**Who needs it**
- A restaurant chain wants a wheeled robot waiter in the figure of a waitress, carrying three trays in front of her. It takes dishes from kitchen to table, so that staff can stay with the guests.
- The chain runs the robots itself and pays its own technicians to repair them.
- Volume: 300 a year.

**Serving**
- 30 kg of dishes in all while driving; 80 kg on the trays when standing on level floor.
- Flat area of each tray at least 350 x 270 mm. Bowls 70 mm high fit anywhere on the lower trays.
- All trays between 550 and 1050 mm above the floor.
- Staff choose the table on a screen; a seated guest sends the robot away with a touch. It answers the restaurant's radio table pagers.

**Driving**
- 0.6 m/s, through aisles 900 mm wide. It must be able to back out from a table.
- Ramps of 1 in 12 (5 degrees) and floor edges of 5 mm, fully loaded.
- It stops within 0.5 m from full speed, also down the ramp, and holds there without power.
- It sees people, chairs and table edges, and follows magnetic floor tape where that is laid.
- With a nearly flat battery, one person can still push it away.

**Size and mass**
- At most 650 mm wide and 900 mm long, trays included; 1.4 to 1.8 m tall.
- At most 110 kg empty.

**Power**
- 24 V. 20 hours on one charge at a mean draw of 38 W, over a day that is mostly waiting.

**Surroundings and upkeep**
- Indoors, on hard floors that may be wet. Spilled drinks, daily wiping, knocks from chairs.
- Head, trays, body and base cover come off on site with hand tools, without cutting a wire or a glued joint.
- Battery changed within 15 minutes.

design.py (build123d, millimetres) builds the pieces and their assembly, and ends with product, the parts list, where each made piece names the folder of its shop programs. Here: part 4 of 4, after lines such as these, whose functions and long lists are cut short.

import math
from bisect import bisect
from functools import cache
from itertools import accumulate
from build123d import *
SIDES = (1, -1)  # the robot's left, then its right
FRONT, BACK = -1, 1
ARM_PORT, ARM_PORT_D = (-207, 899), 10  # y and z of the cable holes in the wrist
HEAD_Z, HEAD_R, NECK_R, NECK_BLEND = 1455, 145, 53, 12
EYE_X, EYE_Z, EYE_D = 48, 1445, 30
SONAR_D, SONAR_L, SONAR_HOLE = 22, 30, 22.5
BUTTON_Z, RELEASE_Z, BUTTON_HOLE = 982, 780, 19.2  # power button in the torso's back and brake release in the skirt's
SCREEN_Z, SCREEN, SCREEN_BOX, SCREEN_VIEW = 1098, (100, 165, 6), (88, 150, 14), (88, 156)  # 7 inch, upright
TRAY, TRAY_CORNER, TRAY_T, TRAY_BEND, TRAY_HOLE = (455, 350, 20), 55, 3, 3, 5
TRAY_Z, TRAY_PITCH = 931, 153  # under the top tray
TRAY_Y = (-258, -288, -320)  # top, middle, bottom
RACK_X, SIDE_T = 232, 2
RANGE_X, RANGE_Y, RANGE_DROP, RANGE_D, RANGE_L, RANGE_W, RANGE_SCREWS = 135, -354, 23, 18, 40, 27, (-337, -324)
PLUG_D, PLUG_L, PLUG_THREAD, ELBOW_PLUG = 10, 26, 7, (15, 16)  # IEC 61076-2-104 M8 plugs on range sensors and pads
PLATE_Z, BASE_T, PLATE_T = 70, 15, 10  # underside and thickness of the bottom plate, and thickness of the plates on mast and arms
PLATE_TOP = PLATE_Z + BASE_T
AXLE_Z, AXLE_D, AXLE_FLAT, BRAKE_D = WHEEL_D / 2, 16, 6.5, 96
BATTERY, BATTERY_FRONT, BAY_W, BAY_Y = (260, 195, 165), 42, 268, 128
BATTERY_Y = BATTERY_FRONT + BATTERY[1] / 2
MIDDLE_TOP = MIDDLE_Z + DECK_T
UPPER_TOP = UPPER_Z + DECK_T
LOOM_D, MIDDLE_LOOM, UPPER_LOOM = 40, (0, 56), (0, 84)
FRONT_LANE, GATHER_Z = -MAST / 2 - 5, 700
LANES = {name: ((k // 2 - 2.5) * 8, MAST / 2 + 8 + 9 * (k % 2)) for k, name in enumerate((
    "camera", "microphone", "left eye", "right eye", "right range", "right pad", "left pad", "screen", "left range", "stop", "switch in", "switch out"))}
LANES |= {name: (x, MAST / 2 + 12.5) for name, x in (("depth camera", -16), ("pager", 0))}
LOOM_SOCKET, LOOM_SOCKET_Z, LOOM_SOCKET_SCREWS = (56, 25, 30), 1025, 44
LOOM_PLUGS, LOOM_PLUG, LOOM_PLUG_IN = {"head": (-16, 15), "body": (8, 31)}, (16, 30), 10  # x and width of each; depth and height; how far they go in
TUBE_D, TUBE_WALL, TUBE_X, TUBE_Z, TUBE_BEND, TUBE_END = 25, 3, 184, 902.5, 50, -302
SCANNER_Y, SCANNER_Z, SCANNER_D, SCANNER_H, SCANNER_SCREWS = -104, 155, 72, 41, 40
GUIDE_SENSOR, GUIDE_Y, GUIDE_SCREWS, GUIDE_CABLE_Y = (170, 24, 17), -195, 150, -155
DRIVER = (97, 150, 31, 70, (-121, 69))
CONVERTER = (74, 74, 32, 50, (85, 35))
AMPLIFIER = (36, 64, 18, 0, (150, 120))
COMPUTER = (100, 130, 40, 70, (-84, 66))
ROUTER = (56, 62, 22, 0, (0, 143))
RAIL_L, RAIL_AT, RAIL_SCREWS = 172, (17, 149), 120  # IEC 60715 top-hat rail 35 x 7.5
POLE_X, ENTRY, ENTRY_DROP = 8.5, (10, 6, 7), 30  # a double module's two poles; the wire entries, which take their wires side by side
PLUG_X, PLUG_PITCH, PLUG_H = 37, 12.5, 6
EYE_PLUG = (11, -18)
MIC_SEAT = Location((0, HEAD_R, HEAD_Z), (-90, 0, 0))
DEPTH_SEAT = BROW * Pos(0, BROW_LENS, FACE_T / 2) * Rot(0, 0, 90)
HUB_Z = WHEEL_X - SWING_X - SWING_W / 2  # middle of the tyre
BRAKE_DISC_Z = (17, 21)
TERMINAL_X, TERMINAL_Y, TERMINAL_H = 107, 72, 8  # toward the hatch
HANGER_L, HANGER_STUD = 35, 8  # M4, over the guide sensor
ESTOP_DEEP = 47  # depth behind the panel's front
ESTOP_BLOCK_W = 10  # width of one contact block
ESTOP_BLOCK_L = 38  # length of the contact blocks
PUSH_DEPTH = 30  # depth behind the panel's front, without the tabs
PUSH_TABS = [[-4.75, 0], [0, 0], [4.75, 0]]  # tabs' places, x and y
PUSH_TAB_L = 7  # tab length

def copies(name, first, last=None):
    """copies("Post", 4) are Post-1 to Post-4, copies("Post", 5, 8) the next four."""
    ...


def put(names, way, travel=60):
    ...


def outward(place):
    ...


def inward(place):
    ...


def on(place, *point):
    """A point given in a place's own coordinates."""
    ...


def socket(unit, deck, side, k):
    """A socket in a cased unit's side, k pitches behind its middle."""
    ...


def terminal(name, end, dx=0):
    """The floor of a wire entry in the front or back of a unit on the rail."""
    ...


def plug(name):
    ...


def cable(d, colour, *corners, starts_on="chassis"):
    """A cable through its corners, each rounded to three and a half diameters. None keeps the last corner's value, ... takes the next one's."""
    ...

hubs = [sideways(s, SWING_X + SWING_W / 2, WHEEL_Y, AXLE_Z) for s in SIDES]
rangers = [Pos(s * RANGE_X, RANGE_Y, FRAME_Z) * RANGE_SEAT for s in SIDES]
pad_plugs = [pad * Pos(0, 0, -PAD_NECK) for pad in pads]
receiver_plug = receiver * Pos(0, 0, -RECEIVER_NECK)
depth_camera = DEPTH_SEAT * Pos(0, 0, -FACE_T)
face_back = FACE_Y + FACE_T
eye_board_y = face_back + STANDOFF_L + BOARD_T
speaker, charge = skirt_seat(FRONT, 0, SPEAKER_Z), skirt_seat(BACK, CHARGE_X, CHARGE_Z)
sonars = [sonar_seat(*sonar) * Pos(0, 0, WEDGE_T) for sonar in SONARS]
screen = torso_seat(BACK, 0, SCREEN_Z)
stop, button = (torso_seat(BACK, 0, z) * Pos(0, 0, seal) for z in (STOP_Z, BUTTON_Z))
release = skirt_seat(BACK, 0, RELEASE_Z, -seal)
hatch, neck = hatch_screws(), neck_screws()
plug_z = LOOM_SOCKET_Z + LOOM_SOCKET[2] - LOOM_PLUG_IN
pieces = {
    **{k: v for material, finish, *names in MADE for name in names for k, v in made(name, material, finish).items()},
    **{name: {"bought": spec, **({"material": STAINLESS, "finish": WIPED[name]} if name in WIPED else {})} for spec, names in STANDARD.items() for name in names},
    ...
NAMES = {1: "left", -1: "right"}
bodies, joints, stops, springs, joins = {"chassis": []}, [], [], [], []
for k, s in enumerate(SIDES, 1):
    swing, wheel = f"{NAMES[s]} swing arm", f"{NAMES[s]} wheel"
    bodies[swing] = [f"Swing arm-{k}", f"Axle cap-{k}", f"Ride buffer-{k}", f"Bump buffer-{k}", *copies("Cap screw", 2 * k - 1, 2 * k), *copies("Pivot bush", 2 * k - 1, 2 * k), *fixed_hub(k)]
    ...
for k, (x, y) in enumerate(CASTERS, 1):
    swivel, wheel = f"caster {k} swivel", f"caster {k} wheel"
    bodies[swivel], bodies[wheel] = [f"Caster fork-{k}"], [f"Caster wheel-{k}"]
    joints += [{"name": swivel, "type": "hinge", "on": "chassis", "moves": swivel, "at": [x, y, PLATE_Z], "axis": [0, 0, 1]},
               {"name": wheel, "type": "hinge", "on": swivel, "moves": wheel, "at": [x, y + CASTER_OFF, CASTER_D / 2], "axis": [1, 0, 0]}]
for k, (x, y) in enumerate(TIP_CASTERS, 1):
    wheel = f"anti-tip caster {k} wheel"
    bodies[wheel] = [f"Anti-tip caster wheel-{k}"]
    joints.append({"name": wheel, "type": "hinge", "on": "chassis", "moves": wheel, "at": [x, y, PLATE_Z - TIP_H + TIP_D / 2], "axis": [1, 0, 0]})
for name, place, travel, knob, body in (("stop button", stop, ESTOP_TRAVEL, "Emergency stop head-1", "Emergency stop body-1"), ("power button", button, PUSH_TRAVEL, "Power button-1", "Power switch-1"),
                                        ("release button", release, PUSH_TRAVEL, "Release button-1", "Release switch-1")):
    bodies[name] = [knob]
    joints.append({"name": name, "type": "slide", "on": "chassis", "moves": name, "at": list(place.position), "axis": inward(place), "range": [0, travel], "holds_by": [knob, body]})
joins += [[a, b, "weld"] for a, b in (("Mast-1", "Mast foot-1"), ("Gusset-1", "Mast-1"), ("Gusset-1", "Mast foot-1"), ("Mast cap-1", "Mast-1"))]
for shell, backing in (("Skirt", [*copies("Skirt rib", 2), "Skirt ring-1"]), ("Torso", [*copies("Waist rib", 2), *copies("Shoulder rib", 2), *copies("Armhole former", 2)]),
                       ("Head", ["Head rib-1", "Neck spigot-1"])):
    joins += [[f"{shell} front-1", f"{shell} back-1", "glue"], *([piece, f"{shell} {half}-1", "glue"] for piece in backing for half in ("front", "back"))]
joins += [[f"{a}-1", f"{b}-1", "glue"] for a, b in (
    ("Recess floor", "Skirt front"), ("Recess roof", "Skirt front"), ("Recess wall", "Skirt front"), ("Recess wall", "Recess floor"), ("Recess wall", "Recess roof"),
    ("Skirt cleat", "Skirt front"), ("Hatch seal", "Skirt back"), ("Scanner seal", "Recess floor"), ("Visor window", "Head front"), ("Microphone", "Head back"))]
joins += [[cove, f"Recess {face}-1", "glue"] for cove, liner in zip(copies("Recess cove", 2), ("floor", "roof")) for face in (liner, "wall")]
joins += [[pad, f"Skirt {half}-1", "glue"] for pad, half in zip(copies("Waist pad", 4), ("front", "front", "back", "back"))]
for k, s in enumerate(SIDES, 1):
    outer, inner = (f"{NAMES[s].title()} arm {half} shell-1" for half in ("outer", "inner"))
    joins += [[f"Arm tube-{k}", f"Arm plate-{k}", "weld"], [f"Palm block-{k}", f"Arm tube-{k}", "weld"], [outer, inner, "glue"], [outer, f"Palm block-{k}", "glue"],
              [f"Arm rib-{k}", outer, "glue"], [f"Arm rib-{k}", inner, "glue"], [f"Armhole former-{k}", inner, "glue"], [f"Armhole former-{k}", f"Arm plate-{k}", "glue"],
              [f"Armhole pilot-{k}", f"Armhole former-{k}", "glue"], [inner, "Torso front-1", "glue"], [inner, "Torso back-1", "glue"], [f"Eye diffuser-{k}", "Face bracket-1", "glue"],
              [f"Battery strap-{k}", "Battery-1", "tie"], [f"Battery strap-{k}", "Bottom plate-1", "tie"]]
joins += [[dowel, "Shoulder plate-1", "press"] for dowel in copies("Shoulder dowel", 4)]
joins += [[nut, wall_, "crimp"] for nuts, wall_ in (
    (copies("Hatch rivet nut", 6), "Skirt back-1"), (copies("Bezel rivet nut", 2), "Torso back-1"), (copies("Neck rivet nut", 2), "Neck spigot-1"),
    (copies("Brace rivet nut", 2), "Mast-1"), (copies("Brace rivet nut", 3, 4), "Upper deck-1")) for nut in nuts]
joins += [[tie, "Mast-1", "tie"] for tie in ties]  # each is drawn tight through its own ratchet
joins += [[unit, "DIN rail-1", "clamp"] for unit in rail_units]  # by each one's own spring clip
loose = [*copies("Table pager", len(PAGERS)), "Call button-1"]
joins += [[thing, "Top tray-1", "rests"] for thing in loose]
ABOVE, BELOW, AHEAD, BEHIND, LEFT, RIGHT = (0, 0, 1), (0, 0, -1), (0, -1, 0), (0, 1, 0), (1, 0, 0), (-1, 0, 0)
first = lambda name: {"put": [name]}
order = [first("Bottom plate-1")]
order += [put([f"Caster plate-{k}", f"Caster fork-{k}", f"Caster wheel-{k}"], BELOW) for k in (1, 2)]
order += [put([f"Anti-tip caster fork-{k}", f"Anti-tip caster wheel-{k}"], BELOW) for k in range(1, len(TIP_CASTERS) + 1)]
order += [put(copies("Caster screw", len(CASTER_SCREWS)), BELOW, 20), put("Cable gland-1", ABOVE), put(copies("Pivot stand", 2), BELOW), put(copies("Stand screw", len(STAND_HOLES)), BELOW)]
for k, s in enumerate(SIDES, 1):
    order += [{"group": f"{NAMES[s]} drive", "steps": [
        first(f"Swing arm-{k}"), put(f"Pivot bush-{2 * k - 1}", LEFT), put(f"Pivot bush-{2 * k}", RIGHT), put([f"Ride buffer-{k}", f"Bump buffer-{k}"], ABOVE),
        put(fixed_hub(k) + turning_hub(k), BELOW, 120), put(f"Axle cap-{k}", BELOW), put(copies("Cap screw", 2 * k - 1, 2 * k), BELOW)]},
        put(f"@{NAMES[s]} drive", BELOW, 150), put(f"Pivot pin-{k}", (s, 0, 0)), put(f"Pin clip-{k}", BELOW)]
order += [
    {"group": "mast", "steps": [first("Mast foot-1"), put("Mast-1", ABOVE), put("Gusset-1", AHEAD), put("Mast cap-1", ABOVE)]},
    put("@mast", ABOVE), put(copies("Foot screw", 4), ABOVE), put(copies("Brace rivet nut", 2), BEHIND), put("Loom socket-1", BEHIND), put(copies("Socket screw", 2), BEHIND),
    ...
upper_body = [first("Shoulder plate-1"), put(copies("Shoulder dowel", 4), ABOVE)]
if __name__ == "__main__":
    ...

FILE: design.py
    for k, s in enumerate(SIDES, 1):
        side = NAMES[s].title()
        upper_body += [{"group": f"{NAMES[s]} arm", "steps": [
            first(f"Arm tube-{k}"), put(f"Arm plate-{k}", ABOVE), put(f"Palm block-{k}", ABOVE), put(f"{side} arm outer shell-1", (s, 0, 0)), put(f"Arm rib-{k}", (-s, 0, 0), 160),
            put(f"{side} arm inner shell-1", (-s, 0, 0), 160), *[put(f"Armhole {plate}-{k}", (-s, 0, 0), 160) for plate in ("former", "pilot")]]},
            put(f"@{NAMES[s]} arm", ABOVE)]
    upper_body += [
        put(copies("Shoulder screw", 8), ABOVE),
        {"group": "front", "steps": [first("Torso front-1"), put(copies("Waist rib", 2) + copies("Shoulder rib", 2), BEHIND)]},
        {"group": "back", "steps": [
            first("Torso back-1"), put(copies("Bezel rivet nut", 2), BEHIND),
            put(["Emergency stop body-1", "Emergency stop head-1"], outward(stop)), put("Emergency stop nut-1", inward(stop)), put("Emergency stop contacts-1", inward(stop)),
            put(["Power switch-1", "Power button-1"], outward(button)), put("Power switch nut-1", inward(button))]},
        put("@front", AHEAD, 400), put("@back", BEHIND, 150)]
    order += [
        {"group": "upper body", "steps": upper_body}, put("@upper body", ABOVE, 340), put(copies("Body screw", 4), ABOVE, 160),
        {"group": "head", "steps": [
            first("Neck spigot-1"), *[put(f"Neck rivet nut-{k}", outward(place)) for k, place in enumerate(neck, 1)],
            {"group": "face", "steps": [
                first("Face bracket-1"), put(copies("Eye diffuser", 2), AHEAD), put(copies("Eye standoff", 4), BEHIND), put(copies("Eye board", 2), BEHIND), put(copies("Eye screw", 4), BEHIND),
                put("Camera-1", BEHIND), put(copies("Camera screw", 2), AHEAD), put("Depth camera-1", inward(DEPTH_SEAT)), put(copies("Camera screw", 3, 4), outward(DEPTH_SEAT))]},
            put("@face", ABOVE), put(copies("Face screw", 2), BELOW),
            put("Head front-1", AHEAD, 150), put("Head rib-1", BEHIND), put("Head back-1", BEHIND, 150), put("Visor window-1", AHEAD), put("Microphone-1", BEHIND)]},
        put("@head", ABOVE), *[put(f"Neck screw-{k}", outward(place)) for k, place in enumerate(neck, 1)],
        *[{"put": [f"{name} plug-1"], "path": [[0, 0, 32], [0, 100, 0]]} for name in ("Head", "Body")],
        put("Touch screen-1", BEHIND), put("Screen bezel-1", BEHIND), put(copies("Bezel screw", 2), BEHIND),

        {"group": "rack", "steps": [
            first("Left side plate-1"), put("Pad grommet-1", LEFT), put("Pad box-1", LEFT), put(["Touch pad-1", "Touch pad glass-1"], LEFT), put(copies("Pad screw", 2), RIGHT),
            put(copies("Crossbar", 4), RIGHT), put(copies("Crossbar screw", 4), LEFT), put("Right side plate-1", RIGHT), put(copies("Crossbar screw", 5, 8), RIGHT),
            put("Pad grommet-2", RIGHT), put("Pad box-2", RIGHT), put(["Touch pad-2", "Touch pad glass-2"], RIGHT), put(copies("Pad screw", 3, 4), LEFT), put("Pager receiver-1", RIGHT), put(copies("Receiver screw", 2), LEFT),
            {"group": "tray frame", "steps": [
                first("Tray frame-1"), put(copies("Range sensor bracket", 2), BELOW), put(copies("Range bracket washer", 4), BELOW), put(copies("Range bracket screw", 4), BELOW),
                put(copies("Range sensor", 2), outward(rangers[0])), put(copies("Range sensor nut", 2), outward(rangers[0])),
                put(copies("Range sensor nut", 3, 4), inward(rangers[0]), 45)]},
            {"put": ["Bottom tray-1"], "path": [[0, 0, 5], [0, -380, 0]]}, put(copies("Tray screw", 9, 12), ABOVE),
            {"put": ["Middle tray-1"], "path": [[0, 0, 5], [0, -380, 0]]}, put(copies("Tray screw", 5, 8), ABOVE),
            put("@tray frame", ABOVE), put(copies("Flange screw", 6), ABOVE), put(copies("Flange nut", 6), BELOW, 20)]},
        put("@rack", AHEAD, 320), put(copies("Palm screw", 6), ABOVE),
        put(copies("Range sensor plug", 2), inward(rangers[0]), 10), put("Pad plug-1", RIGHT, 10), put("Pad plug-2", LEFT, 10),
        {"put": ["Receiver plug-1"], "path": [[10, 0, 0], [0, 0, -40], [0, -300, 0]]},
        {"put": ["Top tray-1"], "path": [[0, 0, 5], [0, -380, 0]]}, put(copies("Tray screw", 4), ABOVE),
        put("Service hatch-1", BEHIND), *[put(f"Hatch screw-{k}", outward(place)) for k, place in enumerate(hatch, 1)],
        put(loose, ABOVE)]

    # ------------------------------------------------------------ Cables
    def x_(v): return v, None, None
    def y_(v): return None, v, None
    def z_(v): return None, None, v

    def battery(pole):
        """The side of a terminal; pole 1 is the plus."""
        return pole * TERMINAL_X, BATTERY_Y + TERMINAL_Y + 7, PLATE_TOP + BATTERY[2] + TERMINAL_H - 2.5

    def driver(side, k): return socket(DRIVER, MIDDLE_TOP, side, k)
    def converter(side, k): return socket(CONVERTER, MIDDLE_TOP, side, k)
    def computer(side, k): return socket(COMPUTER, UPPER_TOP, side, k)

    def loom(dx, dy, z):
        """In line with a place in the upper deck's grommet."""
        return UPPER_LOOM[0] + dx, UPPER_LOOM[1] + dy, z

    INNER_LANE, OUTER_LANE, WRIST_LANE = TUBE_X - 19, TUBE_X + 19, RACK_X - 7.5  # beside the arm tube, and down the side plate

    def up_mast(name, z=GATHER_Z):
        return [(*LANES[name], z), z_(LOOM_SOCKET_Z)]

    def from_computer(k, name, z=GATHER_Z):
        return [computer(-1, k), x_(-149), z_(545), x_(-60), *up_mast(name, z)]

    def from_board(name):
        return [plug(name), z_(570), *up_mast(name)]

    def from_plug(name, z):
        return [(*LANES[name], plug_z + LOOM_PLUG[1]), z_(z)]

    def up_neck(name):
        """Behind the shoulder plate, and through the spigot's window."""
        x, y = LANES[name]
        return [*from_plug(name, 1095 - y / 3), (x, y + 20, 1125), z_(1195), (x + 16, y - 9.5, 1255)]

    def down_arm(x):
        return [(x, 0, 1040), z_(930), (x, -30, ARM_PORT[1]), y_(ARM_PORT[0])]

    def to_pad(s, plug_):
        x, y, z = on(plug_, 0, ELBOW_PLUG[1], -ELBOW_PLUG[0])
        return [(s * 100, 17, None), x_(s * OUTER_LANE), *down_arm(s * OUTER_LANE), x_(s * WRIST_LANE), z_(z + 26), (x, y, z + 8), z_(z)]

    def to_receiver():
        """Beside the right pad's lead, then down between side plate and middle tray."""
        x, y, z = on(receiver_plug, 0, ELBOW_PLUG[1], -ELBOW_PLUG[0])
        return [(-100, -17, None), x_(-OUTER_LANE), (None, -8, 1040), z_(933), (None, -34, ARM_PORT[1] + 3.2), y_(ARM_PORT[0]), x_(-WRIST_LANE - 4), (None, y - 40, 860),
                (-RACK_X + 2, None, 820), z_(z), (x, y - 10, None), y_(y)]

    def release_tab(k):
        return [on(release, *PUSH_TABS[k], -PUSH_DEPTH - PUSH_TAB_L + run) for run in (2, -14)]

    def to_range_sensor(s, ranger):
        return [(s * 100, 0, None), x_(s * INNER_LANE), *down_arm(s * INNER_LANE)[1:], x_(s * RANGE_X), *(on(ranger, 0, 0, -RANGE_L - PLUG_L - run) for run in (12, 0))]

    def to_eye(s):
        return [(..., -40, ...), (s * EYE_X + EYE_PLUG[0], eye_board_y + PLUG_H, EYE_Z + EYE_PLUG[1])]

    cables = [
        # 24 V
        cable(4, "red", battery(1), y_(235), (..., None, ...), terminal("fuse", BACK)),
        cable(4, "black", battery(-1), y_(235), x_(...), z_(...), terminal("return", BACK, -POLE_X)),
        cable(4, "red", terminal("fuse", FRONT), y_(83), (..., None, ...), terminal("breaker", FRONT, -2)),
        cable(4, "red", terminal("breaker", BACK, 2), y_(212), (..., None, ...), terminal("contactor", BACK, POLE_X)),
        cable(4, "red", terminal("contactor", FRONT, POLE_X), y_(97), (20, ..., ...), driver(1, 0.5)),
        cable(4, "black", terminal("return", FRONT, -POLE_X), y_(...), driver(1, 1.5)),
        cable(3, "red", terminal("breaker", BACK, -2), y_(201), z_(368), x_(...), z_(...), terminal("logic", BACK)),
        cable(3, "red", terminal("logic", FRONT), y_(89), z_(400), loom(0, 0, None), z_(620), *up_mast("switch in", GATHER_Z + 25)),
        cable(3, "red", terminal("guard", FRONT, 2), y_(98), z_(412), loom(-10, 7, None), z_(640), *up_mast("switch out", GATHER_Z + 25)),
        cable(3, "red", terminal("guard", FRONT, -2), y_(90), z_(392), (33, ..., None), z_(...), converter(-1, -0.5)),
        cable(2, "black", terminal("guard", BACK), y_(199), z_(...), x_(...), terminal("return", BACK, -POLE_X - 3.5)),
        cable(3, "black", terminal("return", FRONT, POLE_X), y_(97), z_(342), (33, ..., None), z_(...), converter(-1, 0.5)),
        cable(3, "red", on(charge, 3.8, 0, -18), on(charge, 3.8, 0, -34), (150, 206, 295), (105, 208, 297), (..., None, ...), terminal("charge", BACK)),
        cable(3, "red", terminal("charge", FRONT, -1.7), y_(102), z_(352), x_(...), z_(...), terminal("breaker", FRONT, 2)),
        cable(3, "black", on(charge, -3.8, 0, -18), on(charge, -3.8, 0, -34), (156, 196, 302), (112, 200, 318), (70, 216, 345), x_(...), z_(...), terminal("return", BACK, POLE_X)),
        cable(2, "blue", on(charge, 0, 3.8, -18), on(charge, 0, 3.8, -28), (160, 204, 305), (85, 187, 490), z_(552), (66, ..., None), x_(...), plug("charger")),
        # Brakes and their release
        cable(3, "red", terminal("charge", FRONT, 1.7), y_(96), z_(345), x_(...), z_(...), terminal("release", FRONT)),
        *[cable(2, "red", *release_tab(tab), (x, 150, 620), (x, 192, 495), (..., 198, 400), z_(...), terminal(unit, BACK, dx)) for tab, x, unit, dx in ((0, 6, "release", 0), (1, 0, "relay", -2))],
        cable(2, "black", terminal("relay", BACK, 2), y_(207), x_(...), z_(...), terminal("return", BACK, POLE_X - 3.2)),
        cable(3, "grey", driver(1, -0.5), x_(...), z_(...), terminal("relay", FRONT, -3.3)),
        *[cable(3, "black", on(hub, 0, BRAKE_D / 2, BRAKE_DISC_Z[0] / 2), z_(145), (s * 47, 8, None), z_(268), (MIDDLE_LOOM[0] + s * 4, MIDDLE_LOOM[1] - 9, None), z_(328 + s * 3), (-30, None, None),
                (..., 80, ...), terminal("relay", FRONT, 1.65 + s * 1.65), starts_on=f"{NAMES[s]} swing arm") for s, hub in zip(SIDES, hubs)],
        # Motors: three phases, Hall sensors and encoder in one sheath
        *[cable(7, "black", on(hub, 0, 0, HUB_Z - 8), x_(s * 52), z_(135), (s * 58, 8, None), z_(270), (MIDDLE_LOOM[0] + s * 6, MIDDLE_LOOM[1] + 3, None), z_(365 + s * 6), (-196, ..., None), z_(...),
                driver(-1, s - 1.5), starts_on=f"{NAMES[s]} swing arm") for s, hub in zip(SIDES, hubs)],
        # 12 V, two cores each
        cable(5, "black", converter(1, -0.5), x_(141), z_(337), y_(...), loom(-11, -1, None), z_(...), computer(1, 1)),
        cable(5, "black", converter(1, 0.5), x_(150), z_(385), y_(...), loom(-3, 11, None), z_(560), (..., ..., None), plug("power")),
        *[cable(2, colour, terminal("contactor", end, -POLE_X), y_(RAIL_AT[1] + end * 59), z_(425 + 3 * end), loom(9 + 2 * end, 9 - 2 * end, None), z_(540 + 3 * end), (..., ..., None),
                Vector(plug("coil")) + (0, end * 1.25, 0)) for end, colour in ((FRONT, "red"), (BACK, "blue"))],
        # Control board
        cable(4, "grey", driver(-1, 0.5), x_(-184), z_(440), loom(9, -6, None), z_(540), x_(...), plug("driver")),
        cable(4, "grey", computer(1, 0), x_(-19), z_(540), (..., ..., None), plug("computer")),
        cable(4, "grey", plug("stop"), z_(600), (9, 50, 660), *up_mast("stop", GATHER_Z + 30)),
        *[cable(3, "grey", *from_board(f"{side} {load}")) for side in NAMES.values() for load in ("eye", "range", "pad")],
        cable(4, "grey", (0, GUIDE_Y + GUIDE_SENSOR[1] / 2, PLATE_Z - HANGER_L - GUIDE_SENSOR[2] / 2), y_(GUIDE_CABLE_Y), z_(120), (12, FRONT_LANE, None), z_(560), x_(...), y_(...), plug("guide")),
        cable(4, "grey", on(sonars[0], 0, 0, -SONAR_L), on(sonars[0], 0, 0, -SONAR_L - 25), (60, -70, 590), (..., ..., None), plug("sonar")),
        *[cable(3, "grey", on(place, 0, 0, -SONAR_L), on(place, 0, 0, -SONAR_L - 20), (80, 125, 585 + s * 8), (..., ..., None), Vector(plug("rear sonars")) + (0, s * 1.6, 0)) for s, place in zip(SIDES, sonars[1:])],
        cable(3, "grey", plug("pager"), z_(550), *up_mast("pager", GATHER_Z - 100)),
        # USB and audio
        cable(4, "black", socket(ROUTER, UPPER_TOP, -1, -0.5), x_(-43), z_(545), (-19, ..., None), z_(...), computer(1, 2)),
        cable(4, "black", socket(AMPLIFIER, MIDDLE_TOP, -1, -0.5), x_(117), z_(350), y_(...), loom(-8, -11, None), z_(556), (-19, ..., None), z_(...), computer(1, -1)),
        cable(4, "black", (0, SCANNER_Y, SCANNER_Z), z_(132), (-12, -70, None), y_(FRONT_LANE), z_(548), x_(-149), y_(...), z_(...), computer(-1, -2)),
        cable(4, "black", *from_computer(-1, "camera")),
        cable(3, "black", *from_computer(0, "microphone")),
        cable(4, "black", *from_computer(1, "screen", GATHER_Z + 25)),
        cable(4, "black", *from_computer(2, "depth camera", GATHER_Z - 75)),
        cable(3, "black", socket(AMPLIFIER, MIDDLE_TOP, 1, -0.5), x_(180), z_(320), y_(...), (..., ..., None), on(speaker, 0, 0, -48), on(speaker, 0, 0, -28)),
        # Upper body, from the body plug
        *[cable(3, "red", *from_plug(name, 1092), (x, None, None), z_(1030), (None, ..., BUTTON_Z + lift), (..., None, None), on(button, *tab, -PUSH_DEPTH - PUSH_TAB_L + 2))
          for name, x, lift, tab in (("switch in", 46, 22, PUSH_TABS[1]), ("switch out", 41, 16, PUSH_TABS[0]))],
        cable(4, "grey", *from_plug("stop", 1102), x_(54), z_(1030), (None, ..., 965), x_(...), on(stop, -ESTOP_BLOCK_W / 2, ESTOP_BLOCK_L / 2 - 3, 8 - ESTOP_DEEP)),
        cable(4, "black", *from_plug("screen", 1105), on(screen, -LANES["screen"][0], 1105 - SCREEN_Z, -SCREEN_BOX[2])),
        *[cable(3, "grey", *from_plug(f"{NAMES[s]} range", 1122), x_(s * 45), *to_range_sensor(s, ranger)) for s, ranger in zip(SIDES, rangers)],
        *[cable(3, "grey", *from_plug(f"{NAMES[s]} pad", 1138), x_(s * 45), *to_pad(s, plug_)) for s, plug_ in zip(SIDES, pad_plugs)],
        cable(3, "grey", *from_plug("pager", 1130), x_(-45), *to_receiver()),
        # Head, from the head plug
        cable(4, "black", *up_neck("depth camera"), z_(1500), *(on(depth_camera, 0, 0, -run) for run in (50, 18))),
        cable(3, "grey", *up_neck("left eye"), z_(1385), *to_eye(1)),
        cable(3, "grey", *up_neck("right eye"), z_(1405), y_(12), *to_eye(-1)),
        cable(4, "black", *up_neck("camera"), z_(1370), (0, -40, EYE_Z), y_(face_back + 18)),
        cable(3, "black", *up_neck("microphone"), z_(1370), (0, 60, HEAD_Z), on(MIC_SEAT, 0, 0, -12)),
    ]

    product = {
        "name": "Waitress food delivery robot",
        "yearly": 300,
        "pieces": pieces,
        "bodies": bodies,
        "joins": joins,
        "joints": joints,
        "stops": stops,
        "springs": springs,
        "bends": [[buffer, "Bottom plate-1"] for buffer in copies("Ride buffer", 2)],
        "drives": [{"joint": f"{NAMES[s]} wheel", "by": [f"Hub motor stator-{k}", f"Hub motor rotor-{k}"], "rated": 6, "peak": 16, "speed": 495, "brake": True} for k, s in enumerate(SIDES, 1)],
        "rolls": {"along": [0, -1, 0], "wheels": [["left wheel", "Tyre-1"], ["right wheel", "Tyre-2"], *[[f"caster {k} wheel", f"Caster wheel-{k}"] for k in (1, 2)]]},
        "tools": [{"on": "Top tray-1", "at": [0, TRAY_Y[0], TRAY_Z + TRAY_T], "payload_kg": 30}],
        "carries": [{"on": ["Top tray-1", "Middle tray-1", "Bottom tray-1"], "newtons": 295}],
        # Rails
        #   24 V supply  LiFePO4 pack, 25.6 V 50 Ah, with its 50 A BMS > 20 A fuse > 16 A breaker (2.5 mm2)
        #   Charging     LiFePO4 charger, 28.4 V 4 A, no float > charging socket > 5 A fuse > between fuse and breaker (1.5 mm2).
        #                It ends under the BMS's limit, so a full pack still takes the motors' braking current
        #   24 V drives  breaker > contactor > servo driver, 12 A running and 30 A for seconds (2.5 mm2); the driver's brake outputs give 0.6 A each
        #   Stop         stop button, power switch, breaker, undervoltage cut-off or the charger's plug drop the contactor, and with it both brakes.
        #                The driver's enable input lies across the contactor's coil, so motors that feed back can't hold the brakes open
        #   24 V release 20 A fuse > 2 A fuse > release button > relay > both brakes, 1.2 A. It works with stop button, breaker, power switch and cut-off open:
        #                while the button is held, 25 N push the robot, and the brakes fall in again when it is let go
        #   24 V logic   breaker > 4 A fuse > power switch > undervoltage cut-off > converter, 2 A (1.5 mm2); the cut-off opens before the BMS does, and leaves charge for the release
        #   12 V 5 A     converter > navigation computer (2.1 A at most with its USB loads) and control board (0.8 A with coil, eyes and sensors)
        #   5 V USB      computer > scanner, screen, two cameras, router, amplifier: 2.1 A; the control board makes its own 5 V, 0.1 A
        # Loads and inputs
        #   left and right hub motor, each with encoder    servo driver, channels 1 and 2, 15 A each   7 mm cable out of the axle
        #   left and right brake                           servo driver, through the release relay     a lead of two cores each; off at a standstill
        #   servo driver and computer                      control board, RS-485                       "driver" and "computer" cables; the driver reports the battery's voltage, and two more cores lead to its enable input
        #   contactor coil                                 MOSFET on the control board                 two wires from the "coil" plug
        #   emergency stop                                 one NC in series with the coil, one read    "stop" cable, four cores
        #   charging socket's third contact                holds that MOSFET's gate low, and is read   "charger" wire; the charger's plug bridges it to minus
        #   eyes                                           MOSFET on the control board                 "left eye" and "right eye" cables
        #   guide sensor, sonars, range sensors, pads      inputs of the control board                 one cable each; the rear sonars share a plug
        #   pager receiver                                 input of the control board                  "pager" cable, through the right arm
        #   scanner, screen, cameras, microphone, router   navigation computer                         one cable each
        #   loudspeaker                                    amplifier                                   two cores in front of the mast
        # What lies above the waist runs through the loom socket: eyes, cameras and microphone by the head plug, the rest by the body plug.
        "cables": cables,
        "order": order,
        "show": [{"light": True, "seconds": 0.5}, {"move": {"roll": 900}, "seconds": 2.5}, {"light": True, "seconds": 1}, {"move": {"roll": 0}, "seconds": 2.5}],
        "spec": {"size": [None, None, 1600], "grams": 95000, "volts": 24, "watts": 38, "run_hours": 20,
                 "loads": [{"on": "Tray frame-1", "newtons": 785, "way": [0, 0, -1]}]},
    }
